Hello,

We sell toys and gadgets online and want a foldable camera quadcopter for beginners: a pocket drone that sends live pictures to a phone. It must be cheap. We expect to sell 200,000 a year.

It travels by parcel post and then in coat pockets. Folded, blades included, it should fit a space of 165 x 90 x 60 mm, and ready to fly it should weigh no more than 120 g. The arms must stay folded in the parcel and stay open in flight, yet give way to a finger. Most of our returns are broken blades, arms snapped in transit and batteries forced in the wrong way. An owner should be able to change a blade with a small screwdriver and swap the battery without tools.

People will fly it indoors and in dry, calm gardens. We want 0.13 hours of hovering on a charge, just under eight minutes. It will be landed badly, so design for touchdowns of 10 g. The camera should tilt by hand from level to at least 40 degrees down. We would like to sell clip-on rotor guards later, so please leave something for them to hold.

Charging is from the USB Micro-B leads that we already stock, on any 5 V, 500 mA port, in no more than two and a half hours.

The maker is a toy and small-appliance factory with its own toolroom, moulding, printing, welding and assembly lines. Its regular suppliers cover sheet metal, die casting, springs, turned and headed parts, rubber, circuit boards, motors, batteries and packaging.

Please send us a design that we can take to tooling.

Regards,
Product manager

## Design

I start from a flying mass of 96 g, which is 0.94 N, or 0.24 N on each rotor in hover. For structure I take 0.5 N of lift on each rotor. A 10 g touchdown is 0.096 x 10 x 9.81 = 9.4 N. The two front legs stand far forward and, in a level touchdown, take about a quarter of it, so I use 2.5 N on either one. The folded box, the flight time and the low price will decide most of the rest.

**Four arms beside one narrow body**

Hover power at a given thrust falls as the rotor grows, so I want large rotors: 108 mm across, with two hinged blades each. Their centres are 170 mm apart in front, 158 mm behind and 151 mm along, which needs arms of 78 and 73 mm from hinge to rotor. All four fold about upright posts.

With all arms at one height, a 19.4 mm pod would lie outside the other arm's 11.5 mm beam and the 17.5 mm half-body: 2 x (17.5 + 11.5 + 19.4) = 97 mm, over the 90 allowed. So the front arms lie above the rear ones. The rear arms fold forward by 115 degrees, then the front arms fold back over them by 121. The rear rotors end 31.0 mm above the ground and the undersides of the front arms lie at 31.5. The high front arms carry long legs under their pods; two short feet stand under the tail.

**Laying the motor down**

A 7 x 16.5 mm brushed coreless motor suits the price: one transistor drives it, where a brushless motor needs a three-phase controller. It gives 0.7 N mm rated and 1.2 peak. The rotor takes about 2.3 N mm in hover, so direct drive fails. A rotor of half the diameter would suit the motor better, but doubles the ideal hover power.

A reduction of 5 to 1 gives 0.7 x 5 x 0.85 = 3.0 N mm rated and 5.1 peak. Full power at 8,300 rpm needs 2.3 x (8,300/6,500)² = 3.8 N mm, between the two, so it is for short bursts. The motor's 45,000 rpm under load leaves 9,000 at the rotor.

An upright motor needs a pod of 16.5 + 2 = 18.5 mm, against 13.7 mm with the motor lying in the arm. Two stacked levels would then fold to 53.7 + 2 x 4.8 = 63 mm, over the limit. So the motor lies along the arm, and a 9-tooth nylon pinion drives a 45-tooth acetal crown gear. One nylon carrier holds the motor and the upper of two bronze bushes, so the mesh depends on one moulding and its lid. The 1.5 mm shaft is headed and hardened 420 stainless steel. Its collar passes the lift to the upper bush.

The polypropylene blades swing on 2.8 mm pins with 0.25 mm of play. They straighten when spinning and give way when they hit something. One screw releases the hub, its cap and both blades.

**Hinges that hold without a lock**

Each arm turns on a 4.2 mm post moulded into the lower shell, whose tip enters a socket in the top shell. A landing load acts 82 mm from the front post: 2.5 x 82 = 205 N mm. If the post stood alone, its section modulus of 7.0 mm³ would see 29 MPa, below the 40 or so at which ABS yields. The socket relieves it.

A sliding lock would add parts and a step for the owner. Instead an acetal C-ring, keyed to the arm, clicks into V flutes in the post. I aim at 30 to 55 N mm. The rotor's torque reaction is 5.1 N mm at most, and a finger on the pod needs 55/78 = 0.7 N. A wave washer takes up the end play.

**A battery that goes in one way**

A loose battery under a hatch leaves the owner with a lid to lose and a plug to force. I choose a cartridge that slides in from the tail on rails and meets two blade contacts. An off-centre rib, 1.2 mm high, stops an upturned pack, because the bay has only about 0.35 mm of spare height. A sprung tongue in the pack's floor latches it and lets go at 3 to 4 N.

Inside is a bought 500 mAh, 3.7 V cell with its protection board: 1.85 Wh. Hovering at 11.5 W for 0.13 h takes 1.5 Wh, 81 per cent. A small board in the same case charges at 0.4 A. That sheds (5 - 3.7) x 0.4 = 0.5 W in the closed case; 0.5 A would shed 0.65 W. The USB socket is in the pack's side, so it is covered while the pack is in the drone and nobody can fly on the lead.

**Board, camera and wiring**

The 28 x 54 mm flight board lies over the bay, with its power switch under a key in the back. It reads each motor's current and cuts a blocked one, which would otherwise burn out. If the key stopped the motors only through the controller, a fault there could drive a rotor into a finger. So the motors' feed runs through a main transistor, and each press of the key flips a latch chip that switches it without the controller. For a blade change the pack should still come out first, since a knock on the key would switch the feed on again. The bought WiFi module sits in a vented well in the belly. The camera housing turns on two trunnions under the nose. Squeezed O-rings hold its angle, and stops set 0 and 45 degrees.

Motor leads run inside the arms, round the post, up through a slot in the eye and in a slack bow to keyed plugs. The battery feed uses thicker leads, for 8 A at full power.

**Moulds and assembly**

At 200,000 a year almost every piece that we make is injection moulded. Shells, arms, covers, pack and camera housing are ABS with walls of about 1 mm, usually with a degree of draft. Most tools open straight; the top shell needs a slide for the tail light's window, and the carrier a side core for the motor. Two arm levels and two hands mean four arm shells and four covers, which is the tooling price of the small folded size.

The drives go into the arms first, and each cover takes five screws. The flight board is screwed into the lower shell, and the belly cover brings the WiFi module and camera. Washers, arms and detent rings go down over the posts, and the top shell closes the body with four screws from below. Rotors and battery come last. The forty thread-forming screws come in two sizes and need one driver.

**Against the email**

- Folded size, 165 x 90 x 60: met, at about 148 x 78 x 54 mm. The length runs from the front pods behind the tail to the rear blades, whose tips stand about 10 mm beyond the nose. The packaging must protect them. In a coat pocket nothing covers them or holds the blades in line, so the drone needs a sleeve within the 165 x 90 x 60, which isn't in the model yet.
- Mass, 120 g: to be weighed. I design for 96 g, and a piece-by-piece estimate of 106 g is still inside, as is 109 g with the larger cell below. That leaves 11 g for the cell's larger case and bay and for errors in the estimate.
- Hovering 0.13 h: missed on paper, and to be tested. At 106 g the power rises by (106/96)^1.5 = 1.16, and on the same 81 per cent of the charge the time falls to about 6.7 minutes. This is the target most at risk. The cell must grow to about 620 mAh, since the drone then weighs 109 g and needs 500 x (109/96)^1.5 = 605 mAh; pack and bay have to be laid out anew for it. In the same width and thickness it is 0.24 x 35 = 8 mm longer, which would drive the pack's front into the bosses of the front belly screws, so these, the battery plug and the leads beside it need new places.
- Landing at 10 g: not shown for a bad landing. Level, the post holds on paper, at 109 g too, with 2.7 x 82/7.0 = 32 MPa. Nose first, the front legs take it all, and a post standing alone would see 5.35 x 82/7.0 = 63 MPa, over its yield; on one leg, twice that. The post must grow thicker unless the socket's share, still to be worked out, brings this below 40; then to be tested with the whole drone.
- Arms that stay put and yield to a finger: to be tested, since the ring's torque is an estimate.
- Parcel post: to be tested in the final box.
- Camera tilt, 40 degrees: met, at 45.
- Blade change: met, with one screw. Battery swap: met, without tools and one way up only.
- Rotor guards: met, with a notch and two lugs on each pod. The guards are still to be designed.
- Charging in 2.5 hours: 0.5/0.4 = 1.25 hours plus the slow finish. At 0.3 A the larger cell would need 0.62/0.3 = 2.1, too near the limit; at 0.4 A it needs 0.62/0.4 = 1.6 hours plus the finish. Time and heat are to be tested.
- Indoor and dry, calm use: the motors are vented and nothing is sealed, so rain and sand are excluded.
- Live pictures on a phone: camera and WiFi module are in the model; range and delay are to be tested.
- Low price: not costed. Tools, bought parts and assembly must be priced before release.

There is one more weak spot. The arms fold only in order, rear pair first with the blades lined up, so the box needs a clear picture.

The model that follows still has the 500 mAh cell. The larger one, with its pack and bay, must be in it before it goes to tooling, and so must the sleeve and, if the socket's share is too small, the thicker post.

design.py (build123d, millimetres) builds the pieces and their assembly, and ends with product, the parts list, where each made piece names the folder of its shop programs. Its other words: bodies: what moves as one, the first standing still; joins: how the copies of a body hold; joints: a tree, each at 0 in the pose drawn; stops: copies that meet at the end of a range; couples: gears, screws, belts and cables; cables: drawn only; order: each copy with the way it comes from, and how far; show: about six seconds of the product at work; bends: pressed aside as the other moves; limbs: a latch, tab or flap that bends as part of its piece; yearly: how many are made in a year; spec: the ratings, loads, sizes and flows of such a product; drives: what moves each axis; tools: tool points with their payload; balances: it walks, flies, swims or balances. Part 1 of 3:

FILE: design.py
"""Folding camera quadcopter: +x is its right, +y its nose."""

import functools
from collections import namedtuple
from math import acos, atan2, cos, degrees, hypot, pi, radians, sin, tan

from build123d import *


# ---------------------------------------------------------------- sizes
WALL = 1.0
DRAFT, LEAST_DRAFT = 1.0, 0.7
BLEND = 0.45  # on the edges that a hand meets
LEAD_IN = 0.3
BURY = 0.5  # how far a boss or rib runs into the wall that carries it

# Thread-forming screws: shank, pilot, clearance hole, head recess, boss
Screw = namedtuple("Screw", "d pilot clear recess boss head_d head_h")
SMALL = Screw(1.4, 1.1, 1.6, 2.9, 3.0, 2.7, 1.15)
LARGE = Screw(1.7, 1.35, 1.9, 3.5, 3.6, 3.2, 1.4)
SHORT, LONG = 4, 6

# Body. Outlines are right halves, (x, y) or (x, y, corner radius)
ROOF = 1.2
SEAM, NOSE_SEAM, REAR_SEAM, SKIRT = 32.5, 37.3, 29.2, 19.7
SEAM_STEP = (-9, -6)
NOSE = [(6, 80.2, 20), (15, 78.1), (24.6, 63.3)]
BACK = [*NOSE, (26.6, 27.9), (17.9, 23.8), (17.9, -28.8, 6), (9, -35.2)]
BACK_DRAFT = 1.2
CROWN = [  # y, height in the middle, x and height of the crease, height 30 mm out
    (-52, 43.6, 7.0, 43.3, 36.2),
    (-29, 46.5, 10.4, 45.3, 38.2),
    (-6, 49.1, 12.6, 47.7, 39.0),
    (17, 50.1, 13.6, 48.3, 42.0),
    (40, 50.1, 14.0, 48.6, 43.2),
    (63, 48.6, 14.0, 47.4, 42.4),
    (86, 45.8, 14.0, 44.8, 40.0),
]
TAIL = [(12.4, -26), (9.0, -50)]
TAIL_Y, TAIL_KNEE, TAIL_RAKE = -46.4, 28.8, 14
SHOULDER = [(16, -22.9), (22.9, -26.8, 0.5), (22.9, -38.6, 0.5), (20.1, -40.7), (18, -45.5, 0.8), (13, TAIL_Y)]
SHOULDER_TOP = REAR_SEAM + WALL
SHOULDER_BEAD = [(18.7, -25), (18.7, -29.8, 3), (11.9, -35.2), (10.9, -45.4)]
SHOULDER_GROOVES = (14.2, 15.7)
SKIRT_NOTCH = [(17, -41.3), (21, -42.4), (20.3, -44.4), (16.3, -43.2)]
EAR = [(19, 61.7), (24.9, 62.6), (24.7, 68.8), (17, 71.5)]
EAR_TOP = 43.7
PANEL = [(7, 42.3, 30), (14.6, 40.7, 1), (17.7, 22), (24, 19), (24, -20), (10.4, -29.8)]
PANEL_DEPTH, REVEAL = 0.3, 0.3
HAUNCH, HAUNCH_DROP = [*PANEL[-2:], (10.4, -40), (24, -40)], 0.7  # behind the panel line the haunches step down beside the tail
WINDOW_FRIEZE = [(24.75, 49), (24.25, 58), (27, 58), (27, 49)]  # a shallow field that carries the line of the arm's window forward
FRIEZE_BACKING, FRIEZE_BACKING_TOP = [(23.7, 48.2), (23.1, 59), (23.8, 59), (24.4, 48.2)], 44.2
WINDOW_END, WINDOW_JAMB = 49, 18.5
KEY_Y, KEY_D, KEY_TOP, KEY_FLANGE, KEY_TRAVEL = 9.7, 8.8, 50, 47.95, 0.25
PILOT_LIGHTS = (-4.8, -8.7, -12.6)
PILOT_W, PILOT_L, PILOT_SEAT = 2.2, 1.8, 46.8
LENS_W, LENS_H, LENS_FRONT, LENS_BACK, LENS_SEAT = 14.6, 3.1, 1.06, 2.3, 5.5
TAIL_LENS_Z = 34.2
NOSE_LENS_Z, NOSE_LAMP = NOSE_SEAM + LENS_H / 2, 1.3
LIP_RIBS, LIP_DEPTH = [(-16, REAR_SEAM), (0, SEAM), (16, SEAM)], 1.5

HULL_HALF, HULL_DRAFT, HULL_REAR, HULL_FRONT = 17.5, 8, -24, 46.3
BAY_HALF, BAY_TOP, BAY_END, BAY_MOUTH, BAY_DRAFT = 12.25, 25.25, 21.1, -44.8, 0.6  # bay for a 24 x 10 pack
MOUTH_CHAMFER, RAIL_X, RAIL_RAMP = 0.45, 11.1, 2.5
DECK = BAY_TOP + WALL
BOTTOM, POCKET_FLOOR = 10.9, 12.2
KEEL = [(-45.5, 13.6), (-39.5, BOTTOM), (26.5, BOTTOM), (36.5, 21), (HULL_FRONT, 23.4)]  # (y, z) along the lower shell's bottom rim
FLARE = [(14.5, 14.8, -20), (SKIRT, 17.3, -15), (REAR_SEAM, 17.4, -9.2)]  # z, how far out, how far forward
POCKET = [(12.6, -24.4), (17, -24.4), (22.8, -27), (22.8, -38.4), (20.5, -39.5), (12.6, -39.5)]
LEDGE = [(17, 24), (25.2, 28.3, 1), (24.6, WINDOW_END - 0.3), (12, WINDOW_END - 0.3), (12, 45.8), (17, 45.8)]
CORBEL = [(15.5, 26.5), (24.2, 29.2, 3), (24.2, 42, 3), (15.5, 46)]
LEDGE_UNDER, CORBEL_UNDER, TRAY_UNDER, TRAY_DRAFT, TRAY_LAND = 31.2, 26.8, SEAM - WALL, 35, 0.7
STOP_BRACE = [(21.6, 46.9), (22.8, 47.8), (16.1, 56.8), (14.9, 55.9)]  # from the front arm's open stop to a screw boss
GUTTER_FLOOR = 18
OPEN_STOP_CORE, FOLDED_STOP_CORE, CORBEL_CORE, CORBEL_CORE_D = (14.4, -43.2), (14.7, -27.3), (19.8, 39), 4.6
NOSE_SCREWS, NOSE_SEAT = [(14, 58)], 36
TAIL_SCREW, TAIL_SEAT, SEAT_T = (9, -26.5), 35, 1.1
BELLY_SCREW, BELLY_BOSS = (8, 31), 19.3
BELLY_HALF, BELLY_UNDER = 14.2, BOTTOM - WALL
BELLY_WING = [(13, -24.6), (17.5, -24.8, 2), (21.6, -28, 2), (21.6, -38.4, 2.5), (13, -39)]
BELLY_VENT, BELLY_VENT_GRID, BELLY_VENT_ROWS = (9, 1.2), (3, 0, 5, 1), (-18.5, -1.5, 9.5)
WELL_MARGIN, WELL_FLOOR, WELL_DRAFT = 1.9, BOTTOM - 3, 25  # the vented well under the WiFi module
FOOT, FOOT_D, FOOT_DRAFT = (16.2, -28.3), 5.1, 4
DECK_VENTS, DECK_VENT_D = [(0, -27), (-6, -34), (6, -34), (0, -40)], 4
DECK_WINDOW, LEAD_HOLE = (-7, 7, -17, 3, 2), (-5.8, 5.8, 32.3, 39.5, 0.5)  # the battery plug passes the lead hole

# Battery cartridge, 24 x 10 x 66
PACK_HALF, PACK_BOTTOM, PACK_TOP, PACK_REAR, PACK_FRONT = 12, 15, 25, -45, 20
CASE_RIM = PACK_TOP - 1.1
PACK_CAP = [(-45, 14.4), (-46.2, 14.4), (-47.3, CASE_RIM), (-47, CASE_RIM), (-46.2, 26.6), (-45, 26.6)]
PACK_CHAMFER, KEY_RIB, KEY_RIB_H = 0.8, (8.4, 9.4, -27, 19), 1.2  # the rib keeps an upturned pack out of the bay
DIRECTOR = [(-0.3, 0), (0, 0.3), (0.3, 0)]  # section of the lid's ridge for the ultrasonic weld
# The latch lets go at 3 to 4 N on its pad
LATCH_ROOT, LATCH_TIP, LATCH_HALF, LATCH_SLOT, LATCH_LIFT, LATCH_STOP = -44, -29.6, 6.5, 1.1, 5.6, 1.5
PAD_HALF, PAD_L, PAD_UNDER, PAD_RIBS, FINGER_ROOM = 4, 5.6, 8.2, (-1.5, 0, 1.5), 4
CATCH_Y, CATCH_PLAY, BARB, BARB_X = -32.8, 0.4, 0.9, 4.8
BARB_Y = CATCH_Y + CATCH_PLAY
CELL = (20, 38, 7.5)  # a 752035 pouch cell with its protection board
CELL_Y = -8
CONTACT_Z, CONTACT_PITCH, CONTACT_HALF = 22, 4, 4
SOCKET_BACK, SOCKET_FOOT, PLUG_BACK, PLUG_FOOT, END_WALL = 14.05, 20, 24.6, 18.8, 1.1
CHARGER_HALF, CHARGER_REAR, CHARGER_FRONT, CHARGER_Z, CHARGER_T = 10.8, -44.8, -32.8, 19.6, 0.8
CHARGER_Y, CHARGER_TOP = (CHARGER_REAR + CHARGER_FRONT) / 2, CHARGER_Z + CHARGER_T
USB_W, USB_L, USB_H, USB_PROUD = 7.5, 5, 2.5, 0.7  # USB 2.0 Micro-B receptacle, and how far it overhangs the board
CHARGER_PADS, CHARGE_LAMP = [(-9, CHARGER_Y + k * 2.8) for k in (-1, 0, 1)], (-4.6, CHARGER_Y - 3)  # plus, minus and thermistor

# Flight board
BOARD_HALF, BOARD_REAR, BOARD_FRONT, BOARD_CORNER, BOARD_Z, BOARD_T = 14, -22.5, 31.5, 1, 30, 1.0
VOLTS, MOTOR_AMPS = 3.7, 1.8
BOARD_TOP = BOARD_Z + BOARD_T
BOARD_HOLES = [(x, y) for y in (29, -20) for x in (10, -10)]
MOTOR_PLUGS = [(x, y) for y in (23.2, -14.5) for x in (10.7, -10.7)]
NOSE_PLUG, WIFI_PLUG, TAIL_PLUG = (-3, 23), (3, 22.7), (4.5, -18.5)
# Every socket stands the same way round, with its first pole, which is plus, toward the nose
Plug = namedtuple("Plug", "poles pitch width length socket height")
MOTOR_SOCKET = Plug(2, 2, 4.5, 5.9, 6, 8)  # JST PH
LIGHT_SOCKET, WIFI_SOCKET = Plug(2, 1.25, 3.2, 4.2, 4.2, 5.5), Plug(4, 1.25, 3.2, 6.7, 4.2, 5.5)  # Molex PicoBlade
SUPPLY_PADS = [(-2.5, 28.8), (2.5, 28.8)]
ANTENNA_PAD = (0.6, -20.8)
BAROMETER, FOAM_SIDE, FOAM_T, FOAM_CORNER = (8, -3.5), 5, 4, 1
MAIN_TRANSISTOR, LATCH_CHIP = (6, 28.8), (-6.5, 9.7)  # beside the supply's plus pad, and beside the switch
SWITCH_BODY, SWITCH_H, PLUNGER_D = 3.5, 13, 3.5  # 6 x 6 x 13 tactile switch

# Camera
CAMERA_Y, CAMERA_Z, CAMERA_R, CAMERA_HALF, CAMERA_NOSE, CAMERA_TILT = 56, 24.8, 5.7, 7.5, 11, 45
TRUNNION_D, CHEEK_X, CHEEK_T = 3.2, 8.3, 2.5
CHEEK_HALF, FORK_UNDER, CAMERA_PEG, SENSOR_BACK, CAMERA_WAYS = 3.5, 21.8, (2.5, 3.6), 6.45, (150, 210)
FORK_SCREW, FORK_SEAT, TAB_T, TAB_HALF = (10.7, 60.6), CAMERA_Z - WALL, 1.6, 4.5
SENSOR_SIDE, CRADLE, FLAT_LEAD_W = 8, (7.6, 8.6), 6
WIFI, WIFI_Y, WIFI_Z, WIFI_SHIELD = (18, 28, 0.8), 4, WELL_FLOOR + 3.5, (14, 16, 2.2)
WIFI_TOP, WIFI_PORT = WIFI_Z + WIFI[2], WIFI_Y + WIFI[1] / 2 - 1
WIFI_HOLES = [(7.3, WIFI_Y - 12.2), (-7.3, WIFI_Y + 12.2)]

# Arms. An arm's origin is on its rotor axis at its underside, x points outward, and y forward on the right side
Arm = namedtuple("Arm", "pivot base heading fold knee blend neck crank top rise cant step ramp floor leg")
FRONT = Arm(pivot=(20, 32.8), base=31.5, heading=29, fold=121, knee=70, blend=8, neck=9.5, crank=36, top=12.0, rise=0.4, cant=5, step=(53.3, 57.6), ramp=(48.7, 53.3), floor=SEAM, leg=True)
REAR = Arm(pivot=(18.3, -35), base=8.8, heading=-30, fold=115, knee=66.8, blend=2, neck=7.5, crank=-36, top=12.3, rise=0, cant=0, step=(55, 51.6), ramp=(53.5, 57.3), floor=POCKET_FLOOR, leg=False)
ROOT_UNDER, ROOT_TOP = 4, 10.6
ARM_HALF, ARM_SEAM, EYE_R, EYE_T = 5.75, 2, 4.7, 1.8
POD_R, POD_RING, POD_TOP, POD_HOLE = 9.7, 12.8, 13.7, 7.4
POD_NOSE = [(0, 7), (3, 9.1), (12.6, 5.1, 6), (12.6, -5.1, 6), (3, -9.1), (0, -7)]
POD_NOSE_TOP = 6.5
POD_COLLAR = [(-4, 6.8), (-9.2, 6.8, 0.5), (-9.2, -6.8, 0.5), (-4, -6.8)]
POD_SCREW, POD_EARS, BEAM_SCREW, ROOT_SCREW = (10.15, 0), [(-10.6, 6.3), (-10.6, -6.3)], (-33, 0), (-61, 0)
SCREW_SEAT, ROOT_SEAT = 1.05, 0.9
VENTS, VENT_Y, VENT_W = [(-12.6, 2.4), (-18, 3.9), (-24.1, 3.9)], 3.2, 1.3  # middle, length
GUARD_LUG, DIMPLE = (-4.4, -1.6, 6), -5.7
LUG_H = 1.1
COVER_LIP, DRIVE_PADS, SLEEVE_REST = (-45, -38), [(0, 6.6), (0, -6.6), (-5.5, 0)], -20.9
LEG_TOP = [(-0.3, 1, 1.3), (3, 4.4, 1.3), (8.4, 4.2, 1.5), (8.4, -5.8, 1.5), (3, -6.2, 1.3), (-0.3, -3, 1.3)]
LEG_TIP = [(1.7, -0.5, 1.3), (3.4, 1.2, 1.3), (5.9, 1.1, 1.3), (5.9, -5.2, 1.3), (3.4, -5.5, 1.3), (1.7, -3.8, 1.3)]
POST_D, POST_PLAY, END_PLAY = 4.2, 0.2, 0.15
# Detent ring and wave washer hold an arm, open or folded, with 30 to 55 N mm
RING_T, RING_BORE, RING_R, RING_OFFSET, RING_LUG = 1.9, 4.3, 3.15, 0.2, 165
RING_NOSE, RING_REACH, FLUTE_ROOT, FLUTE_FLANK, FLUTE_PITCH, PAST_STOP = 0.5, 1.8, 1.75, 65, 124, 3.5
RING_PIP = [(3.45, 0.65), (4.35, 0.65), (3.75, 2.3), (2.75, 2.3)]
WASHER_BORE, WASHER_D, WASHER_GAP, WASHER_BITE = 6, 8.4, 0.6, 0.04
LEAD_SLOT, LEAD_R = 220, 3.8  # where the leads leave the eye, in degrees from the neck

# Drive: seat and shaft of a 716 coreless motor (7 x 16.5, shaft 0.8), pinion and crown gear 1 : 5
MODULE, PINION_TEETH, CROWN_TEETH, PRESSURE, SHIFT, BACKLASH = 0.3, 9, 45, 20, 0.3, 0.12
RATIO = CROWN_TEETH / PINION_TEETH
MOTOR_D, MOTOR_L, MOTOR_SHAFT, MOTOR_X, MOTOR_Z = 7, 16.5, 0.8, -8.9, 6.4
PINION_X, PINION_L, PINION_COLLAR, PINION_BORE, KNURL_D = -8.5, 3, (1.8, 0.7), 0.79, 0.86
PINION_ROOM = 2.4  # in the carrier's wall, clear of the gate scar on the pinion's collar
CROWN_IN, CROWN_OUT, CROWN_UNDER, CROWN_HOLES = 6.45, 7.35, 3.65, (4.1, 2.4)
DRUM_R, DRUM_IN, DRUM_BOTTOM, DRUM_TOP, DRUM_RIM = 8.45, 7.6, 2.2, 11.65, 12.85
SLEEVE_D, SLEEVE_END, SLEEVE_WINDOWS, RIB_GRIP = 8.5, -23, (-14, -19), 0.09
LID_R, LID_TOP = 7.8, 3.05
BUSH_D, BUSH_L, BUSH_FLANGE, BUSH_FLANGE_T, UPPER_BUSH = 3, 1.9, 4, 0.4, 10
SHAFT_D, SHAFT_L, SHAFT_Z, SHAFT_CHAMFER = 1.5, 14.4, 1.3, 0.2
GEAR_SEAT_D, COLLAR_D, COLLAR_T, TIP_D, TIP_L = 1.6, 2.8, 0.6, 1.3, 2.5  # the tip's knurl, 1.4 across, passes the bush freely
STEM_D, STEM_FLAT, STEM_STEP, STEM_TOP, STEM_PLAY = 3.8, 1.4, 16.6, 20.1, 0.1
# The gear is pressed home on the shaft's collar, and the stem on its end. Collar and stem then stand FLOAT and STEM_FLOAT off the two ends of the upper bush
FLOAT, STEM_FLOAT = 0.05, 0.2
COLLAR_TOP, STEM_BOTTOM, SHAFT_TOP = UPPER_BUSH - BUSH_FLANGE_T - FLOAT, UPPER_BUSH + BUSH_L + STEM_FLOAT, SHAFT_Z + SHAFT_L
CROWN_HUB = (CROWN_UNDER, COLLAR_TOP - COLLAR_T)
PRESS = 0.04

# Rotor
PIVOT, HUB_R, PIN_D, PIN_PLAY, PEG_D = 6.6, 3.5, 2.8, 0.25, 1.9
HUB_BOTTOM, HUB_PLATE, HUB_BLOCK, CAP_UNDER, CAP_TOP = 13.9, (17.3, 18.5), 20.2, 21, 22.2
BLADE_Z, ROOT_T, ROOT_R, NECK_HALF, NECK_L = 19.75, 2.2, 3.15, 2.4, 10.2
BLADE_SWING = (-123, 128)  # backward and forward, until the blade meets the hub
AEROFOIL = [  # from the pivot: span, leading edge y and z, trailing edge y and z, thickness
    (4.6, 2.2, 0.2, -2.2, -0.4, 1.0),
    (7.6, 4.5, 0.6, -5.3, -1.6, 1.1),
    (11, 5.3, 1.2, -7.4, -2.8, 1.1),
    (15, 5.3, 1.6, -7.4, -2.7, 1.1),
    (19, 5.1, 1.7, -6.9, -2.4, 1.0),
    (24, 4.8, 1.7, -6.2, -2.0, 1.0),
    (30, 4.3, 1.6, -5.3, -1.6, 1.0),
    (36, 3.9, 1.4, -4.5, -1.3, 0.9),
    (42, 3.5, 1.2, -3.7, -1.1, 0.9),
    (49, 3.1, 1.0, -2.9, -1.0, 0.9),
]
BLADE_L, BLADE_EDGE, CAMBER = 47.5, 0.65, 0.04

# Each corner: arm, side, hand (+1 turns anticlockwise from above), heading of the hub and of its two blades as they lie
Corner = namedtuple("Corner", "name arm side hand hub blades")
CORNERS = [
    Corner("front right", FRONT, 1, 1, 18, (-46, 131)),
    Corner("front left", FRONT, -1, -1, 42, (97, 135)),
    Corner("rear right", REAR, 1, -1, 72, (-53, -86)),
    Corner("rear left", REAR, -1, 1, -52, (-35, 188)),
]


# ---------------------------------------------------------------- features
def slope(angle):
    return tan(radians(angle))


def both(half):
    """A symmetric outline from its right half."""
    return [*half, *flipped(half)]


def flipped(corners):
    return [(-c[0], *c[1:]) for c in reversed(corners)]


def box(x0, x1, y0, y1, r=0):
    return [(x0, y0, r), (x1, y0, r), (x1, y1, r), (x0, y1, r)]


def polar(centre, r, angle):
    return (centre[0] + r * cos(radians(angle)), centre[1] + r * sin(radians(angle)))


def turned(corners, angle, to=(0, 0)):
    return [(*polar(to, hypot(c[0], c[1]), angle + degrees(atan2(c[1], c[0]))), *c[2:]) for c in corners]


def plan(corners, z=0, inset=0):
    """A level sketch through rounded corners, with every side moved in by inset."""
    points = [Vector(c[0], c[1], z) for c in corners]
    sense = 1 if sum(a.cross(b).Z for a, b in zip(points, points[1:] + points[:1])) > 0 else -1
    bends = []
    for k, p in enumerate(points):
        a, b = (p - points[k - 1]).normalized(), (points[(k + 1) % len(points)] - p).normalized()
        inward = Vector(0, 0, sense).cross(a + b) / (1 + a.dot(b))
        p, convex = p + inward * inset, 1 if a.cross(b).Z * sense > 0 else -1
        if len(corners[k]) < 3 or not corners[k][2]:
            bends.append((p,))
            continue
        r = max(corners[k][2] - convex * inset, 0.2)
        run = r * abs(a.cross(b).Z) / (1 + a.dot(b))
        bends.append((p - a * run, p + (inward - inward.normalized()) * r * convex, p + b * run))
    edges = []
    for bend, following in zip(bends, bends[1:] + bends[:1]):
        if len(bend) == 3:
            edges.append(Edge.make_three_point_arc(*bend))
        if (bend[-1] - following[0]).length > 1e-6:
            edges.append(Edge.make_line(bend[-1], following[0]))
    return Face(Wire(edges))


def pad(corners, z0, z1, draft=0, inset=0, mode=Mode.ADD):
    """Extrudes an outline from z0 to z1; its walls lean in by draft on the way."""
    if draft:
        loft([plan(corners, z0, inset), plan(corners, z1, inset + abs(z1 - z0) * slope(draft))], ruled=True, mode=mode)
    else:
        extrude(plan(corners, z0, inset), amount=z1 - z0, dir=(0, 0, 1), mode=mode)


def pocket(corners, z0, z1, draft=0, inset=0):
    pad(corners, z0, z1, draft, inset, Mode.SUBTRACT)


def boss(places, d, z0, z1, draft=0, mode=Mode.ADD):
    """Round bosses, d across at z0, that narrow by draft toward z1."""
    far = d / 2 - abs(z1 - z0) * slope(draft)
    with Locations(*[(x, y, (z0 + z1) / 2) for x, y in places]):
        if draft:
            Cone(*((d / 2, far) if z1 > z0 else (far, d / 2)), abs(z1 - z0), mode=mode)
        else:
            Cylinder(d / 2, abs(z1 - z0), mode=mode)


def bore(places, d, z0, z1, draft=0):
    boss(places, d, z0, z1, draft, Mode.SUBTRACT)


def lead_in(places, d, z, way, size=LEAD_IN):
    """Chamfers the mouth at z of bores that run up (way = 1) or down (-1) from it."""
    bore(places, d + 2 * size, z, z + way * (size + 0.05), 45)


def across(profile, plane, start, end, mode=Mode.ADD):
    """Extrudes a side profile along its plane's normal."""
    extrude(plane.offset(start) * plan(profile), amount=end - start, dir=plane.z_dir, mode=mode)


def spin(profile, axis=Axis.Z, mode=Mode.ADD):
    """Revolves a profile in (x, z)."""
    revolve(Plane.XZ * plan(profile), axis, mode=mode)


def brow(builder, way=1):
    """The edges where faces that look up (or down, with way = -1) meet upright walls."""
    lean = {face: way * face.normal_at().Z for face in builder.faces()}
    tops, walls = ({edge for face, z in lean.items() if low < z < high for edge in face.edges()} for low, high in ((0.5, 2), (-0.3, 0.3)))
    return builder.edges().filter_by(lambda edge: edge in tops and edge in walls)


def sides(*places):
    return [(s * x, y) for x, y in places for s in (1, -1)]


def left_hand(right, about=Plane.XZ):
    with BuildPart() as left:
        add(right)
        mirror(about=about, mode=Mode.REPLACE)
    return left.part


# ---------------------------------------------------------------- places
def eye(arm):
    """The hinge axis in the arm's frame."""
    return polar((-arm.knee, 0), -arm.neck, arm.crank)


def in_body(arm, corners, fold=0):
    """Points of a right arm in the body's frame, open or folded."""
    x, y = eye(arm)
    return turned([(c[0] - x, c[1] - y) for c in corners], arm.heading - (fold if arm.crank > 0 else -fold), arm.pivot)


def arm_place(arm, side=1):
    x, y = in_body(arm, [(0, 0)])[0]
    return Pos(side * x, y, arm.base) * Rot(0, 0, 90 - side * (90 - arm.heading))


def neck_frame(arm, corners):
    """Points given from the hinge axis, x along the neck, in the arm's frame."""
    return turned(corners, arm.crank, eye(arm))


def ring_z(arm):
    return arm.base + ROOT_TOP


def socket_z(arm):
    return ring_z(arm) + RING_T


def washer_z(arm):
    return arm.base + ROOT_UNDER - WASHER_GAP


def post_top(arm):
    return ring_z(arm) + RING_T + 1


def tail_face(inset):
    return Plane((0, TAIL_Y + inset * 1.05, TAIL_KNEE), z_dir=(0, 1, -slope(TAIL_RAKE)))


def shell_screws():
    """The screws that draw the shells together: their places, and the heights of their wells' mouths and seats."""
    return [(sides(*NOSE_SCREWS), TRAY_UNDER, NOSE_SEAT), (sides(TAIL_SCREW), BAY_TOP, TAIL_SEAT)]


def tail_y(z):
    return TAIL_Y + (z - TAIL_KNEE) * slope(TAIL_RAKE)


# ---------------------------------------------------------------- top shell
@functools.cache
def crown(inset):
    """All that lies under the arched back."""
    sections = []
    for y, top, x, crease, edge in CROWN:
        with BuildSketch(Plane.XZ.offset(-y)) as section:
            with BuildLine():
                ThreePointArc((-x, crease - inset), (0, top - inset), (x, crease - inset))
                Polyline((x, crease - inset), (30, edge - inset), (30, 0), (-30, 0), (-30, edge - inset), (-x, crease - inset))
            make_face()
        sections.append(section.sketch)
    with BuildPart() as arch:
        loft(sections)
    return arch.part


@functools.cache
def canopy(inset=0):
    """The top shell's outer body, or with inset the room in it."""
    with BuildPart() as shoulders:
        pad(both(SHOULDER), SKIRT, SHOULDER_TOP - inset, DRAFT, inset)
        split(bisect_by=tail_face(inset))
        if not inset:
            fillet(brow(shoulders), BLEND)
            pad(both(SHOULDER_BEAD), SHOULDER_TOP, SHOULDER_TOP + 1.2, 45)
    with BuildPart() as steps:
        for haunch in (HAUNCH, flipped(HAUNCH)):
            pad(haunch, SHOULDER_TOP, 54, -DRAFT, -inset)
        add(crown(inset * ROOF / WALL + HAUNCH_DROP), mode=Mode.SUBTRACT)
    with BuildPart() as body:
        pad(both(BACK), SKIRT, 54, BACK_DRAFT, inset)
        add(steps.part, mode=Mode.SUBTRACT)
        pad(both(TAIL), REAR_SEAM, 54, 4, inset)
        add(crown(inset * ROOF / WALL), mode=Mode.INTERSECT)
        split(bisect_by=tail_face(inset))
        if not inset:
            fillet(brow(body), BLEND)
        for ear in (EAR, flipped(EAR)):
            pad(ear, SKIRT, EAR_TOP - 1.5 * inset, DRAFT, inset)
        add(shoulders.part)
    return body.part


def seam_line():
    """(y, z) along the seam between the shells, from its step to the nose."""
    return [(SEAM_STEP[0], REAR_SEAM), (SEAM_STEP[1], SEAM), (WINDOW_END - 0.3, SEAM), (WINDOW_END, NOSE_SEAM), (90, NOSE_SEAM)]


@functools.cache
def under_rim():
    """What is cut from the canopy below its rim: the seams, the front arms' windows and the battery's mouth."""
    with BuildPart() as cut:
        pad(box(-18.2, 18.2, -26, 20), SKIRT - 1, REAR_SEAM, DRAFT)
        across([(SEAM_STEP[0], SKIRT - 1), *seam_line(), (90, SKIRT - 1)], Plane.YZ, -30, 30)
        window = box(WINDOW_JAMB, 30, 15, WINDOW_END + 0.3)
        for outline in (window, flipped(window)):
            pad(outline, SEAM, ring_z(FRONT) + 0.4, DRAFT)
        for s in (1, -1):  # the shadow line along the flank's seam, and the field before the window
            pad(box(s * 17.35, s * 19, SEAM_STEP[1], 23), SEAM, SEAM + REVEAL)
            pad([(s * x, y) for x, y in WINDOW_FRIEZE], NOSE_SEAM, ring_z(FRONT) + 0.4, -DRAFT)
        pad(box(-13, 13, -50, -43), SKIRT - 1, PACK_CAP[-1][1] + 0.2, DRAFT)
        pad(box(-LENS_W / 2, LENS_W / 2, 78, 90), NOSE_SEAM, NOSE_SEAM + LENS_H, DRAFT)
    return cut.part


def lip_x(seam):
    return HULL_HALF - WALL - (SEAM - seam + LIP_DEPTH) * slope(HULL_DRAFT) - 0.05


def tail_window():
    return box(-LENS_W / 2, LENS_W / 2, TAIL_LENS_Z - LENS_H / 2, TAIL_LENS_Z + LENS_H / 2, 0.3)


@functools.cache
def make_top_shell():
    with BuildPart() as lines:  # panel line of the false lid
        pad(both(PANEL), SHOULDER_TOP + 1.2, 54, -0.5, -0.08)
        pocket(both(PANEL), SHOULDER_TOP + 1.2, 54, 0.5, 0.08)
        pocket(box(-30, 30, 0, 60), SHOULDER_TOP, 44.5)
        add(canopy(PANEL_DEPTH), mode=Mode.SUBTRACT)
    with BuildPart() as fittings:  # screw bosses, sockets for the arm posts and the light guide's seat
        for places, _, seat in shell_screws():
            boss(places, LARGE.boss, seat + SEAT_T, 54, -LEAST_DRAFT)
        boss(sides(FRONT.pivot), POST_D + 2.1, socket_z(FRONT), 54, -LEAST_DRAFT)
        boss(sides(REAR.pivot), POST_D + 2.1, socket_z(REAR), REAR_SEAM + BURY, -LEAST_DRAFT)
        for s in (1, -1):
            pad(box(s * 20.5, s * 23, REAR.pivot[1] - 2.3, REAR.pivot[1] + 2.3), socket_z(REAR), REAR_SEAM + BURY, -LEAST_DRAFT)
            for y, z in LIP_RIBS:
                pad(box(s * (lip_x(z) - 1), s * 18, y - 0.5, y + 0.5), z, 54, -LEAST_DRAFT)
        pad(box(-2.2, 2.2, PILOT_LIGHTS[-1] - 2.2, PILOT_LIGHTS[0] + 2.2, 0.5), PILOT_SEAT, 54)
        add(canopy(BURY), mode=Mode.INTERSECT)
    with BuildPart() as backing:  # of the shoulder grooves, and of the fields before the windows
        for s in (1, -1):
            pad([(s * x, y) for x, y in FRIEZE_BACKING], NOSE_SEAM, FRIEZE_BACKING_TOP, -DRAFT)
            pad(box(s * 13.45, s * 16.4, -45.2, -44.2), SKIRT, REAR_SEAM + BURY, -0.5)
    with BuildPart() as lips:  # ribs that reach into the lower shell and locate the rim
        for s in (1, -1):
            for y, z in LIP_RIBS:
                pad(box(s * (lip_x(z) - 1), s * lip_x(z), y - 0.5, y + 0.5), z - LIP_DEPTH, z)
    with BuildPart() as openings:  # shoulder grooves, skirt notches, screw pilots, post sockets, and the windows of key and lights
        for s in (1, -1):
            for x in SHOULDER_GROOVES:
                y = TAIL_Y + (x - 13) * 0.18
                pad(box(s * (x - 0.25), s * (x + 0.25), y - 1, y + 0.45), SKIRT + 2.5, SHOULDER_TOP + 1, -DRAFT)
            pad([(s * x, y) for x, y in SKIRT_NOTCH], SKIRT - 1, SKIRT + 2.4, 10)
        for places, _, seat in shell_screws():
            boss(places, LARGE.pilot + 0.05, seat + SEAT_T, seat + 9.6, LEAST_DRAFT)
        boss(sides(FRONT.pivot), POST_D + 0.1, socket_z(FRONT), post_top(FRONT) + 0.05)
        boss(sides(REAR.pivot), POST_D + 0.1, socket_z(REAR), REAR_SEAM, LEAST_DRAFT)
        for arm in (FRONT, REAR):
            boss(sides(arm.pivot), POST_D + 0.5, socket_z(arm), socket_z(arm) + 0.25, 45)
        boss([(0, KEY_Y)], KEY_D + 0.6, PILOT_SEAT - 1, 54)
        for y in PILOT_LIGHTS:
            pad(box(-PILOT_W / 2, PILOT_W / 2, y - PILOT_L / 2, y + PILOT_L / 2, 0.2), PILOT_SEAT - 1, 54)
        across(tail_window(), Plane.XZ, -tail_y(TAIL_LENS_Z) - 2, 50)
    with BuildPart() as shell:
        add(canopy())
        add(canopy(WALL), mode=Mode.SUBTRACT)
        add(backing.part)
        add(under_rim(), mode=Mode.SUBTRACT)
        add(lines.part, mode=Mode.SUBTRACT)
        add(fittings.part)
        add(lips.part)
        add(openings.part, mode=Mode.SUBTRACT)
    return shell.part


# ---------------------------------------------------------------- lower shell
def hull(inset, z0):
    """The flanks between the shoulders, from z0 up to the seam."""
    depth = SEAM - z0
    half, lean = HULL_HALF - inset - depth * slope(HULL_DRAFT), depth * slope(DRAFT)
    top = box(inset - HULL_HALF, HULL_HALF - inset, HULL_REAR + inset, HULL_FRONT - inset)
    return [plan(box(-half, half, HULL_REAR + inset + (lean if inset else -lean), HULL_FRONT - inset - lean), z0), plan(top, SEAM)]


def bay(out, z0, rear, front):
    """The battery bay grown by out, from z0 up to its roof."""
    half, lean = BAY_HALF + out, (BAY_TOP + out - z0) * slope(BAY_DRAFT)
    return [plan(box(-half - lean, half + lean, rear - lean, front + lean), z0), plan(box(-half, half, rear, front), BAY_TOP + out)]


def below_keel(lift=0):
    return [(KEEL[0][0], -5), *[(y, z + lift) for y, z in KEEL], (HULL_FRONT, -5)]


@functools.cache
def tub(inset):
    """The room in the lower shell that is open from above: gutters beside the bay, the deck and the nose tray."""
    with BuildPart() as room:
        loft(hull(inset, GUTTER_FLOOR - WALL + inset), ruled=True)
        across(below_keel(1.5 * inset), Plane.YZ, -30, 30, Mode.SUBTRACT)
        loft(bay(inset if inset == WALL else WALL - inset, 0, -60, 60), ruled=True, mode=Mode.SUBTRACT)
        pad(tray(), NOSE_SEAM, TRAY_UNDER + inset, TRAY_DRAFT, inset)
    return room.part


def tray():
    return both([*NOSE, (25.6, 40)])


def neck_edge(arm, side, fold, start, end):
    """Two points of a right arm's neck, on its forward (+1) or rearward (-1) face, in the body's frame."""
    y = side * (EYE_R - 0.05)
    return in_body(arm, neck_frame(arm, [(start, y), (end, y)]), fold)


def flutes(arm):
    """The V grooves of a right post, in which the detent ring's two noses lie, open and folded."""
    way = -1 if arm.crank > 0 else 1
    past_stop = max((FLUTE_PITCH - arm.fold) / 2, PAST_STOP)  # a flank draws the open arm against its stop
    middle = arm.heading + arm.crank + way * (RING_LUG + 180 + FLUTE_PITCH / 2 - past_stop)  # takes one nose when open, and the other when folded
    vee = [(FLUTE_ROOT, 0, 0.2), polar((FLUTE_ROOT, 0), 1.2, -FLUTE_FLANK), polar((FLUTE_ROOT, 0), 1.2, FLUTE_FLANK)]
    return [turned(vee, middle + k * FLUTE_PITCH, arm.pivot) for k in (-1, 0, 1)]


@functools.cache
def make_lower_shell():
    with BuildPart() as nose:
        pad(tray(), NOSE_SEAM, NOSE_SEAM - TRAY_LAND)
        pad(tray(), NOSE_SEAM - TRAY_LAND, TRAY_UNDER, TRAY_DRAFT)
        pocket(box(-30, 30, 30, HULL_FRONT - BURY), TRAY_UNDER, NOSE_SEAM)
    with BuildPart() as pilasters:  # under the front washers' seats, where they overhang the flanks
        boss(sides(FRONT.pivot), WASHER_D, washer_z(FRONT), BAY_TOP, -DRAFT)
        add(tub(BURY), mode=Mode.INTERSECT)
    with BuildPart() as posts:  # arm posts with detent flutes, and collars that keep the wave washers from being flattened
        for arm in (FRONT, REAR):
            boss(sides(arm.pivot), WASHER_BORE - 0.3, washer_z(arm), arm.base + ROOT_UNDER - END_PLAY)
            boss(sides(arm.pivot), POST_D - 0.04, post_top(arm) - LEAD_IN, arm.floor, -LEAST_DRAFT)
            boss(sides(arm.pivot), POST_D - 0.04, post_top(arm) - LEAD_IN, post_top(arm), 45)
            for flute in flutes(arm):
                for outline in (flute, flipped(flute)):
                    pocket(outline, ring_z(arm) - 0.1, post_top(arm), -0.5)
    with BuildPart() as shell:
        loft(hull(0, 0), ruled=True)
        for s in (1, -1):  # the flank flares to meet the rear shoulder
            loft([plan(box(s * 14, s * x, HULL_REAR - (SEAM - z) * slope(DRAFT), y), z) for z, x, y in FLARE], ruled=True)
        add(nose.part)
        across([(-30, REAR_SEAM), *seam_line(), (90, 45), (-30, 45)], Plane.YZ, -30, 30, Mode.SUBTRACT)
        for ledge, corbel in ((LEDGE, CORBEL), (flipped(LEDGE), flipped(CORBEL))):
            pad(ledge, LEDGE_UNDER, SEAM)
            pad(corbel, LEDGE_UNDER, CORBEL_UNDER, 12)
        add(tub(WALL), mode=Mode.SUBTRACT)
        pocket(box(-BAY_HALF - WALL, BAY_HALF + WALL, HULL_REAR - 1, HULL_REAR + 2), DECK, SEAM)
        loft(bay(WALL, BOTTOM, BAY_MOUTH, HULL_REAR + 2), ruled=True)
        for floor in (POCKET, flipped(POCKET)):
            pad(floor, BOTTOM, POCKET_FLOOR)
        stops = [  # blocks that stop the arms, rear open, rear folded and front open: outline, foot, top
            ([*neck_edge(REAR, -1, 0, 1.5, 8.2), (16.4, -45.3), (12.8, -45), (12.8, -38.3)], POCKET_FLOOR, SKIRT - 0.1),
            ([*neck_edge(REAR, 1, REAR.fold, 1.5, 5), (16, -24.4), (12.8, -24.4), (12.8, -30.8)], POCKET_FLOOR, POCKET_FLOOR + 3),
            (in_body(FRONT, [(-70.5, EYE_R - 0.02), (-67, EYE_R + 0.15), (-67, EYE_R + 2), (-70.5, EYE_R + 2)]), SEAM, SEAM + 6),
            (STOP_BRACE, SEAM, NOSE_SEAT + SEAT_T),
        ]
        for outline, z0, z1 in stops:
            pad(outline, z0, z1, 0.5)
            pad(flipped(outline), z0, z1, 0.5)
        loft(bay(0, 0, -60, HULL_FRONT - 1.4), ruled=True, mode=Mode.SUBTRACT)
        across(below_keel(), Plane.YZ, -30, 30, Mode.SUBTRACT)
        pocket(box(-BAY_HALF, BAY_HALF, 40, HULL_FRONT + 1), 20, CAMERA_Z + 0.1)
        # Lead-in at the bay's mouth
        mouth = [(0, MOUTH_CHAMFER), (MOUTH_CHAMFER, 0), (MOUTH_CHAMFER, -1), (-1, -1), (-1, MOUTH_CHAMFER)]
        pocket(both([(BAY_HALF + out, BAY_MOUTH + y) for out, y in mouth[:3]]), BAY_TOP, BOTTOM, -BAY_DRAFT)
        across([(BAY_MOUTH + y, BAY_TOP + out) for out, y in mouth], Plane.YZ, -BAY_HALF, BAY_HALF, Mode.SUBTRACT)
        # Seats for the wave washers, and the cored posts
        add(pilasters.part)
        boss(sides(FRONT.pivot), WASHER_D, washer_z(FRONT), FRONT.floor, -DRAFT)
        add(posts.part)
        for arm in (FRONT, REAR):
            bore(sides(arm.pivot), LARGE.pilot + 0.1, arm.floor - 1.3, ring_z(arm) + 1.2, LEAST_DRAFT)
        # Corings of the thick places
        bore(sides(FRONT.pivot), CORBEL_CORE_D, CORBEL_UNDER, washer_z(FRONT) - WALL, DRAFT)
        bore(sides(CORBEL_CORE), CORBEL_CORE_D, CORBEL_UNDER, TRAY_UNDER, DRAFT)
        bore(sides(FOLDED_STOP_CORE), 2.2, BOTTOM, POCKET_FLOOR + 1.8, DRAFT)
        bore(sides(OPEN_STOP_CORE), 1.6, BOTTOM, SKIRT - 1.3, DRAFT)
        # End wall of the bay, with the plug's notch
        for s in (1, -1):
            pad(box(s * (CONTACT_HALF + 0.1), s * (BAY_HALF + BURY), BAY_END, BAY_END + END_WALL), BAY_TOP, CONTACT_Z - 5, 0.5)
        # Bosses for the board, with one that props it under the key, for the top shell and for the belly cover
        boss([*BOARD_HOLES, (0, KEY_Y)], SMALL.boss + 0.3, DECK, BOARD_Z, DRAFT)
        bore([*BOARD_HOLES, (0, KEY_Y)], SMALL.pilot, DECK - 0.1, BOARD_Z)
        for places, mouth, seat in shell_screws():
            boss(places, LARGE.recess + 2 * WALL, seat + SEAT_T, mouth + BURY, -LEAST_DRAFT)
            bore(places, LARGE.recess, seat, mouth - 1, -LEAST_DRAFT)
            bore(places, LARGE.clear, mouth, seat + SEAT_T)
        boss(sides(BELLY_SCREW), LARGE.boss, BELLY_BOSS, BAY_TOP, -DRAFT)
        bore(sides(BELLY_SCREW), LARGE.pilot + 0.05, BELLY_BOSS, BAY_TOP, LEAST_DRAFT)
        bore(DECK_VENTS, DECK_VENT_D, BAY_TOP, DECK)
        for opening in (DECK_WINDOW, LEAD_HOLE):
            pocket(box(*opening), BAY_TOP, DECK)
        # Cheeks with the camera's upper saddles
        for s in (1, -1):
            pad(box(s * CHEEK_X, s * (CHEEK_X + CHEEK_T), CAMERA_Y - CHEEK_HALF, FORK_SCREW[1]), CAMERA_Z, TRAY_UNDER, -0.5)
        boss(sides(FORK_SCREW), SMALL.boss, CAMERA_Z, TRAY_UNDER, -LEAST_DRAFT)
        bore(sides(FORK_SCREW), SMALL.pilot + 0.04, CAMERA_Z, TRAY_UNDER - BURY, LEAST_DRAFT)
        with Locations((0, CAMERA_Y, CAMERA_Z)):
            Cylinder(TRUNNION_D / 2 + 0.1, 24, rotation=(0, 90, 0), mode=Mode.SUBTRACT)
        boss([(0, CAMERA_Y + 8)], 2, TRAY_UNDER, CAMERA_Z + CAMERA_R)
    return shell.part


def belly_line(drop):
    """(y, z) along the belly cover, drop below the rim."""
    return [(y + drop * lead, z - drop * dip) for (y, z), lead, dip in zip(KEEL, (0, -0.2, 0.45, 0.5, 0), (1.1, 1, 1, 0.92, 1.05))]


def well(out):
    """The well under the WiFi module, grown by out, from its floor up to the plate's top."""
    x, y = (size / 2 + WELL_MARGIN for size in WIFI[:2])
    outline, grown = box(-x, x, WIFI_Y - y, WIFI_Y + y, 3), out / cos(radians(WELL_DRAFT))
    return [plan(outline, z, (BOTTOM - z) * slope(WELL_DRAFT) - grown) for z in (WELL_FLOOR - out, BOTTOM)]


@functools.cache
def make_belly_cover():
    rail_top, (mouth_y, mouth_z) = PACK_BOTTOM - 0.1, KEEL[0]
    with BuildPart() as rails:  # they rise from the mouth, carry the battery and locate the cover
        for s in (1, -1):
            pad(box(s * RAIL_X, s * BAY_HALF, mouth_y, PACK_FRONT - 1), BOTTOM, rail_top, DRAFT)
        across([(mouth_y, mouth_z), (mouth_y + RAIL_RAMP, rail_top), (mouth_y, rail_top)], Plane.YZ, -30, 30, Mode.SUBTRACT)
        across(below_keel(-BURY), Plane.YZ, -30, 30, Mode.SUBTRACT)
    with BuildPart() as catches:  # ramped from behind
        for s in (1, -1):
            pad(box(s * (BARB_X + 0.1), s * LATCH_HALF, CATCH_Y - 6, CATCH_Y), BOTTOM, rail_top, 0.5)
        across([(CATCH_Y - 6, BOTTOM + 0.5), (CATCH_Y - 1.2, rail_top), (CATCH_Y - 6, rail_top)], Plane.YZ, -30, 30, Mode.SUBTRACT)
    with BuildPart() as chin:
        boss(sides(BELLY_SCREW), LARGE.recess + 2 * WALL, BELLY_BOSS, BOTTOM, -DRAFT)
        for s in (1, -1):  # roots of the forks
            pad(box(s * CHEEK_X, s * (CHEEK_X + CHEEK_T), 39, HULL_FRONT), CAMERA_Z - 5, CAMERA_Z)
        pad(box(0.15 - BAY_HALF, BAY_HALF - 0.15, HULL_FRONT - 1.2, HULL_FRONT), FORK_UNDER, CAMERA_Z)
        across(below_keel(-BURY), Plane.YZ, -30, 30, Mode.SUBTRACT)
    with BuildPart() as cover:
        across([*belly_line(WALL), *reversed(KEEL)], Plane.YZ, -BELLY_HALF, BELLY_HALF)
        pad(both(BELLY_WING), BELLY_UNDER, BOTTOM)
        boss(sides(FOOT), FOOT_D, BELLY_UNDER, 0, FOOT_DRAFT)
        bore(sides(FOOT), FOOT_D - 2 * WALL, BOTTOM, ROOF, FOOT_DRAFT)
        bore(sides(REAR.pivot), LARGE.clear, BELLY_UNDER, BOTTOM)
        bore(sides(TAIL_SCREW), LARGE.recess + 0.1, BELLY_UNDER, BOTTOM)  # the tail's shell screws go in through these
        # Notches for the finger, the latch's pad and the pack's key rib
        for x0, x1 in ((0.6 - RAIL_X, RAIL_X - 0.6), (BAY_HALF + WALL, 15), (-15, -BAY_HALF - WALL)):
            pocket(box(x0, x1, mouth_y - 1, -41.3), BELLY_UNDER, PACK_BOTTOM)
        pocket(box(-PAD_HALF - 0.5, PAD_HALF + 0.5, mouth_y - 1, LATCH_TIP + FINGER_ROOM, 1.5), BELLY_UNDER, PACK_BOTTOM)
        add(rails.part)
        add(catches.part)
        for s in (1, -1):  # props of the battery plug; the camera's lead runs between them
            pad(box(s * (FLAT_LEAD_W / 2 + 0.6), s * 5.5, BAY_END + END_WALL + 0.1, BAY_END + END_WALL + 1.4), BOTTOM, PLUG_FOOT, DRAFT)
        # The well, with four posts that hold the WiFi module clear of its vents
        loft(well(WALL), ruled=True)
        loft(well(0), ruled=True, mode=Mode.SUBTRACT)
        boss(WIFI_HOLES, SMALL.boss, WIFI_Z, WELL_FLOOR, -DRAFT)
        boss(flipped(WIFI_HOLES), 1.6, WIFI_Z, WELL_FLOOR, -DRAFT)
        bore(WIFI_HOLES, SMALL.pilot, WIFI_Z, WIFI_TOP - SHORT - 0.5)
        add(chin.part)
        for s in (1, -1):  # forks with the camera's lower saddles
            pad(box(s * CHEEK_X, s * (CHEEK_X + CHEEK_T), 43, FORK_SCREW[1]), FORK_UNDER, CAMERA_Z)
        boss(sides(FORK_SCREW), SMALL.recess + 1.8, FORK_UNDER, CAMERA_Z)
        bore(sides(FORK_SCREW), SMALL.recess, FORK_UNDER, FORK_SEAT)
        bore(sides(FORK_SCREW), SMALL.clear, FORK_SEAT, CAMERA_Z)
        with Locations((0, CAMERA_Y, CAMERA_Z)):
            Cylinder(TRUNNION_D / 2 + 0.1, 24, rotation=(0, 90, 0), mode=Mode.SUBTRACT)
        bore(sides(BELLY_SCREW), LARGE.recess, BELLY_BOSS - SEAT_T, BELLY_UNDER, -DRAFT)
        bore(sides(BELLY_SCREW), LARGE.clear, BOTTOM, BELLY_BOSS)
        pocket(box(-FLAT_LEAD_W / 2 - 1, FLAT_LEAD_W / 2 + 1, 43, 50), CAMERA_Z - 4, CAMERA_Z)
        with BuildSketch(Plane.XY.offset(BOTTOM)), Locations(*[(0, y) for y in BELLY_VENT_ROWS]), GridLocations(*BELLY_VENT_GRID):
            SlotOverall(*BELLY_VENT, rotation=90)
        extrude(amount=WELL_FLOOR - WALL - BOTTOM, mode=Mode.SUBTRACT)
    return cover.part

# ---------------------------------------------------------------- arms
def beam(arm):
    """The arm in plan, from the pod along its crank to the eye."""
    bend = EYE_R * slope(arm.crank / 2)
    end = neck_frame(arm, [(-EYE_R, EYE_R, EYE_R), (-EYE_R, -EYE_R, EYE_R)])
    waist = 1 - arm.ramp[0]
    return [(-5, ARM_HALF), (waist, ARM_HALF), (-arm.knee - bend, EYE_R, 2), *end, (-arm.knee + bend, -EYE_R, arm.blend), (waist, -ARM_HALF), (-5, -ARM_HALF)]


def arm_line(arm, lift, level):
    """(x, z) along the arm's underside, lift further in, at the height level under the motor."""
    run = (arm.ramp[1] - arm.ramp[0]) / ROOT_UNDER
    start = lift * hypot(1, run) - arm.ramp[0]
    return [(20, level), (start - run * level, level), (start - run * (ROOT_UNDER + lift), ROOT_UNDER + lift), (-95, ROOT_UNDER + lift)]


def under(line):
    return [*line, (line[-1][0], -50), (line[0][0], -50)]


def arm_top(arm, inset):
    return Plane((-10, 0, arm.top - inset), z_dir=(slope(arm.rise), slope(arm.cant), 1))


def pod_collar(arm):
    with BuildPart() as collar:
        pad(POD_COLLAR, 0, 16, DRAFT)
        split(bisect_by=arm_top(arm, 0.1), keep=Keep.BOTTOM)
    return collar.part


@functools.cache
def arm_body(arm, inset=0):
    """The arm shell's outer body, or with inset the room in it."""
    with BuildPart() as body:
        pad(beam(arm), 0, 16, DRAFT, inset)
        split(bisect_by=arm_top(arm, inset), keep=Keep.BOTTOM)
        middle, skew = -(arm.step[0] + arm.step[1]) / 2 - 1.8 + 0.5 * inset, (arm.step[1] - arm.step[0]) / ARM_HALF / 2
        pocket([(middle + 20 * skew, -20), (middle - 20 * skew, 20), (-95, 20), (-95, -20)], ROOT_TOP - inset, 18, -42)
        if not inset:
            fillet(brow(body).filter_by(lambda edge: edge.center().X < -6), BLEND)
            add(pod_collar(arm))
        r, top = POD_R - inset, POD_RING - 1.1 * inset
        spin([(0, 0), (r, 0), (r - 0.22, top, 0.3), (8.4 - inset, top), (8 - inset, POD_TOP - inset, 0.5), (0, POD_TOP - inset)])
        pad(POD_NOSE, 0, POD_NOSE_TOP - inset, DRAFT, inset)
    return body.part


def arm_screws(arm):
    """Each cover screw: its place and the height of its head's seat."""
    return [(place, SCREW_SEAT) for place in (POD_SCREW, *POD_EARS, BEAM_SCREW)] + [(ROOT_SCREW, ROOT_UNDER + ROOT_SEAT)]


def eye_angle(arm, angle):
    """An angle from the neck, counted the way the arm folds, in the arm's frame."""
    return arm.crank - angle if arm.crank > 0 else arm.crank + angle


@functools.cache
def arm_shell(arm):
    hinge = eye(arm)
    with BuildPart() as shell:
        add(arm_body(arm))
        add(arm_body(arm, WALL), mode=Mode.SUBTRACT)
        boss([hinge], 2 * EYE_R - WALL, ROOT_TOP - EYE_T, ROOT_TOP - BURY)
        boss(POD_EARS, SMALL.boss + 0.1, 0, 9.2, 0.5)
        across(under(arm_line(arm, WALL, ARM_SEAM)), Plane.XZ, -30, 30, Mode.SUBTRACT)
        # Screw bosses and the rib behind the motor
        boss([POD_SCREW], SMALL.boss + 0.2, ARM_SEAM, POD_NOSE_TOP - BURY)
        pad(box(POD_SCREW[0], 11.7, -2.8, 2.8), ARM_SEAM, POD_NOSE_TOP - BURY)
        pocket(box(12.05, 14, -2.7, 2.7), 3.4, 8)  # notch for a rotor guard
        boss([BEAM_SCREW], SMALL.boss, ARM_SEAM, arm.top - BURY + 0.2, -0.5)
        boss([ROOT_SCREW], SMALL.boss, ROOT_UNDER + ROOT_SEAT + WALL, ROOT_TOP - BURY, -0.5)
        pad(box(MOTOR_X - MOTOR_L - 1.15, MOTOR_X - MOTOR_L - 0.15, -2, 2), MOTOR_Z + 2.2, arm.top - BURY + 0.2)
        for place, seat in arm_screws(arm):
            bore([place], SMALL.pilot, seat, seat + SHORT + 0.5)
        bore([(0, 0)], POD_HOLE, POD_RING - 1, POD_TOP)
        for x, length in VENTS:
            for y in (VENT_Y, -VENT_Y):
                pocket(box(x - length / 2, x + length / 2, y - VENT_W / 2, y + VENT_W / 2, 0.3), 10, 15)
        for x, z in ((DIMPLE, POD_TOP), (-arm.knee + 1.5, ROOT_TOP)):  # dimples
            with Locations((x, 0, z + 1.7)):
                Sphere(1.8, rotation=(90, 0, 0), mode=Mode.SUBTRACT)
        # The eye: bore, slot for the leads, and two pips that key the detent ring
        bore([hinge], POST_D + POST_PLAY, ROOT_UNDER, ROOT_TOP)
        pocket(turned(box(3.2, 6, -0.85, 0.85), eye_angle(arm, LEAD_SLOT), hinge), ROOT_TOP, ROOT_UNDER, -0.5)
        for s in (1, -1):
            pad(turned([(x, s * y) for x, y in RING_PIP], eye_angle(arm, RING_LUG), hinge), ROOT_TOP - BURY, ROOT_TOP + 1.2)
    return shell.part


@functools.cache
def arm_cover(arm):
    hinge, root = eye(arm), ROOT_UNDER
    with BuildPart() as nose:
        pad(POD_NOSE, ARM_SEAM, 0, DRAFT, 0.05)
        fillet(brow(nose, -1), 0.7)
    with BuildPart() as cover:
        pad(beam(arm), 0, root + WALL, inset=0.05)
        across(under(arm_line(arm, WALL, ARM_SEAM)), Plane.XZ, -30, 30, Mode.INTERSECT)
        across(under(arm_line(arm, 0, 0)), Plane.XZ, -30, 30, Mode.SUBTRACT)
        fillet(brow(cover, -1).filter_by(lambda edge: edge.center().X < -6), BLEND)
        spin([(0, 0), (POD_R - 0.1, 0, 0.9), (POD_R - 0.05, ARM_SEAM), (0, ARM_SEAM)])
        add(nose.part)
        pad(POD_COLLAR, ARM_SEAM, 0, inset=0.05)
        bore([(0, 0)], 2 * (POD_R - WALL), WALL, ARM_SEAM)
        pocket(box(arm_line(arm, WALL, WALL)[1][0] + 0.3, -5, WALL - ARM_HALF, ARM_HALF - WALL), WALL, ARM_SEAM)
        boss(POD_EARS, 4.5, 0, ARM_SEAM)
        for y in (GUARD_LUG[2], -GUARD_LUG[2]):  # lugs for a rotor guard
            pad(box(*GUARD_LUG[:2], y - 1, y + 1, 0.4), 0, -LUG_H, 5)
        if arm.leg:
            loft([plan(LEG_TOP, 0), plan(LEG_TIP, -arm.base)], ruled=True)
            loft([plan(LEG_TOP, WALL, WALL), plan(LEG_TIP, 1.2 - arm.base, WALL)], ruled=True, mode=Mode.SUBTRACT)
        else:
            boss([(0, 0)], 6, 0, -0.8, 20)  # bumper under the pod
        # Screw seats, pads under the drive, lips, vents and the eye's spigot
        boss([BEAM_SCREW], SMALL.recess + 1.8, WALL, ARM_SEAM)
        boss([POD_SCREW], SMALL.recess + 1.4, BURY, ARM_SEAM)
        boss([ROOT_SCREW], SMALL.recess + 1.8, root + BURY, root + ROOT_SEAT + WALL)
        for place, seat in arm_screws(arm):
            bore([place], SMALL.recess, seat - 2, seat)
            bore([place], SMALL.clear, seat, seat + 2)
        boss(DRIVE_PADS, 1.8, WALL, DRUM_BOTTOM)
        pad(box(SLEEVE_REST - 0.5, SLEEVE_REST + 0.5, -2, 2), WALL, MOTOR_Z - SLEEVE_D / 2 - 0.05)
        for s in (1, -1):
            pad(box(*COVER_LIP, s * 3.7, s * 5), BURY, ARM_SEAM)
            pad(box(*COVER_LIP, s * 3.7, s * 4.65), ARM_SEAM, ARM_SEAM + 1)
            for x, length in VENTS[1:]:
                pocket(box(x - length / 2, x + length / 2, s * 1.7, s * 3, 0.5), 0, WALL)
        boss([hinge], 2 * (EYE_R - WALL) - 0.4, root + BURY, root + EYE_T)
        bore([hinge], POST_D + POST_PLAY + 0.15, root, root + EYE_T)
        lead_in([hinge], POST_D + POST_PLAY + 0.15, root, 1)
    return cover.part


def make_front_right_arm():
    return arm_shell(FRONT)


def make_front_left_arm():
    return left_hand(arm_shell(FRONT))


def make_rear_right_arm():
    return arm_shell(REAR)


def make_rear_left_arm():
    return left_hand(arm_shell(REAR))


def make_front_right_cover():
    return arm_cover(FRONT)


def make_front_left_cover():
    return left_hand(arm_cover(FRONT))


def make_rear_right_cover():
    return arm_cover(REAR)


def make_rear_left_cover():
    return left_hand(arm_cover(REAR))


def make_detent_ring():
    """A C-spring, thickest at its back, which bears on the post; its two noses click into the flutes"""
    opening = 180 - FLUTE_PITCH / 2
    noses = [polar((0, 0), RING_REACH + RING_NOSE, s * opening) for s in (1, -1)]
    with BuildPart() as ring:
        with BuildSketch():
            with Locations((RING_OFFSET, 0)):
                Circle(RING_R)
            with Locations(((POST_D - RING_BORE) / 2 + 0.02, 0)):
                Circle(RING_BORE / 2, mode=Mode.SUBTRACT)
            Polygon((0, 0), polar((0, 0), 8, opening + 15), polar((0, 0), 8, -opening - 15), align=None, mode=Mode.SUBTRACT)
            with Locations((3.6, 0)):
                Rectangle(1.6, 1.2)
        extrude(amount=RING_T)
        boss(noses, 2 * RING_NOSE, LEAD_IN, RING_T - LEAD_IN)
        boss(noses, 2 * RING_NOSE, LEAD_IN, 0, 45)  # lead-ins, either way up
        boss(noses, 2 * RING_NOSE, RING_T - LEAD_IN, RING_T, 45)
    return ring.part


def make_wave_washer():
    with BuildPart() as washer:
        boss([(0, 0)], WASHER_D, 0, WASHER_GAP + WASHER_BITE)
        bore([(0, 0)], WASHER_BORE, 0, WASHER_GAP + WASHER_BITE)
    return washer.part


# ---------------------------------------------------------------- drive
PITCH_R = MODULE * PINION_TEETH / 2
BASE_R = PITCH_R * cos(radians(PRESSURE))
TIP_R, ROOT_CIRCLE = PITCH_R + MODULE * (1 + SHIFT), PITCH_R - MODULE * (1.25 - SHIFT)


def half_tooth(r):
    """Half the angle of a pinion tooth at radius r, in radians."""
    involute = lambda a: tan(a) - a
    return (pi / 2 + 2 * SHIFT * slope(PRESSURE)) / PINION_TEETH + involute(radians(PRESSURE)) - involute(acos(min(BASE_R / r, 1)))


def make_pinion():
    radii = (BASE_R, (BASE_R + TIP_R) / 2, TIP_R)
    with BuildPart() as pinion:
        with BuildSketch():
            with BuildLine():
                for k in range(PINION_TEETH):
                    at = lambda r, s, n=k: polar((0, 0), r, n * 360 / PINION_TEETH + s * degrees(half_tooth(r)))
                    for s in (-1, 1):
                        Line(at(ROOT_CIRCLE, s), at(BASE_R, s))
                        ThreePointArc(*[at(r, s) for r in radii])
                    Line(at(TIP_R, -1), at(TIP_R, 1))
                    Line(at(ROOT_CIRCLE, 1), at(ROOT_CIRCLE, -1, k + 1))
            make_face()
        extrude(amount=PINION_L)
        boss([(0, 0)], 2 * PINION_COLLAR[0], 0, PINION_COLLAR[1])
        bore([(0, 0)], PINION_BORE, 0, PINION_L)
        lead_in([(0, 0)], PINION_BORE, 0, 1)
    return pinion.part


MESH_Z = MOTOR_Z - FLOAT  # the teeth have their backlash in flight, when thrust has lifted the collar against the bush
CROWN_ROOT, CROWN_TIP = MESH_Z - TIP_R - 0.4 * MODULE, MESH_Z - ROOT_CIRCLE - 0.4 * MODULE


def crown_tooth(radius):
    """The section of a crown tooth at that radius: the rack that the pinion rolls on there."""
    rolling = radius / RATIO
    flank = tan(acos(BASE_R / rolling))
    middle = pi * radius / CROWN_TEETH - rolling * half_tooth(rolling) - BACKLASH / 2
    half = lambda z: middle + (MESH_Z - z - rolling) * flank
    foot = CROWN_ROOT - 0.05
    return Plane.YZ.offset(radius) * plan([(-half(foot), foot), (half(foot), foot), (half(CROWN_TIP), CROWN_TIP), (-half(CROWN_TIP), CROWN_TIP)])
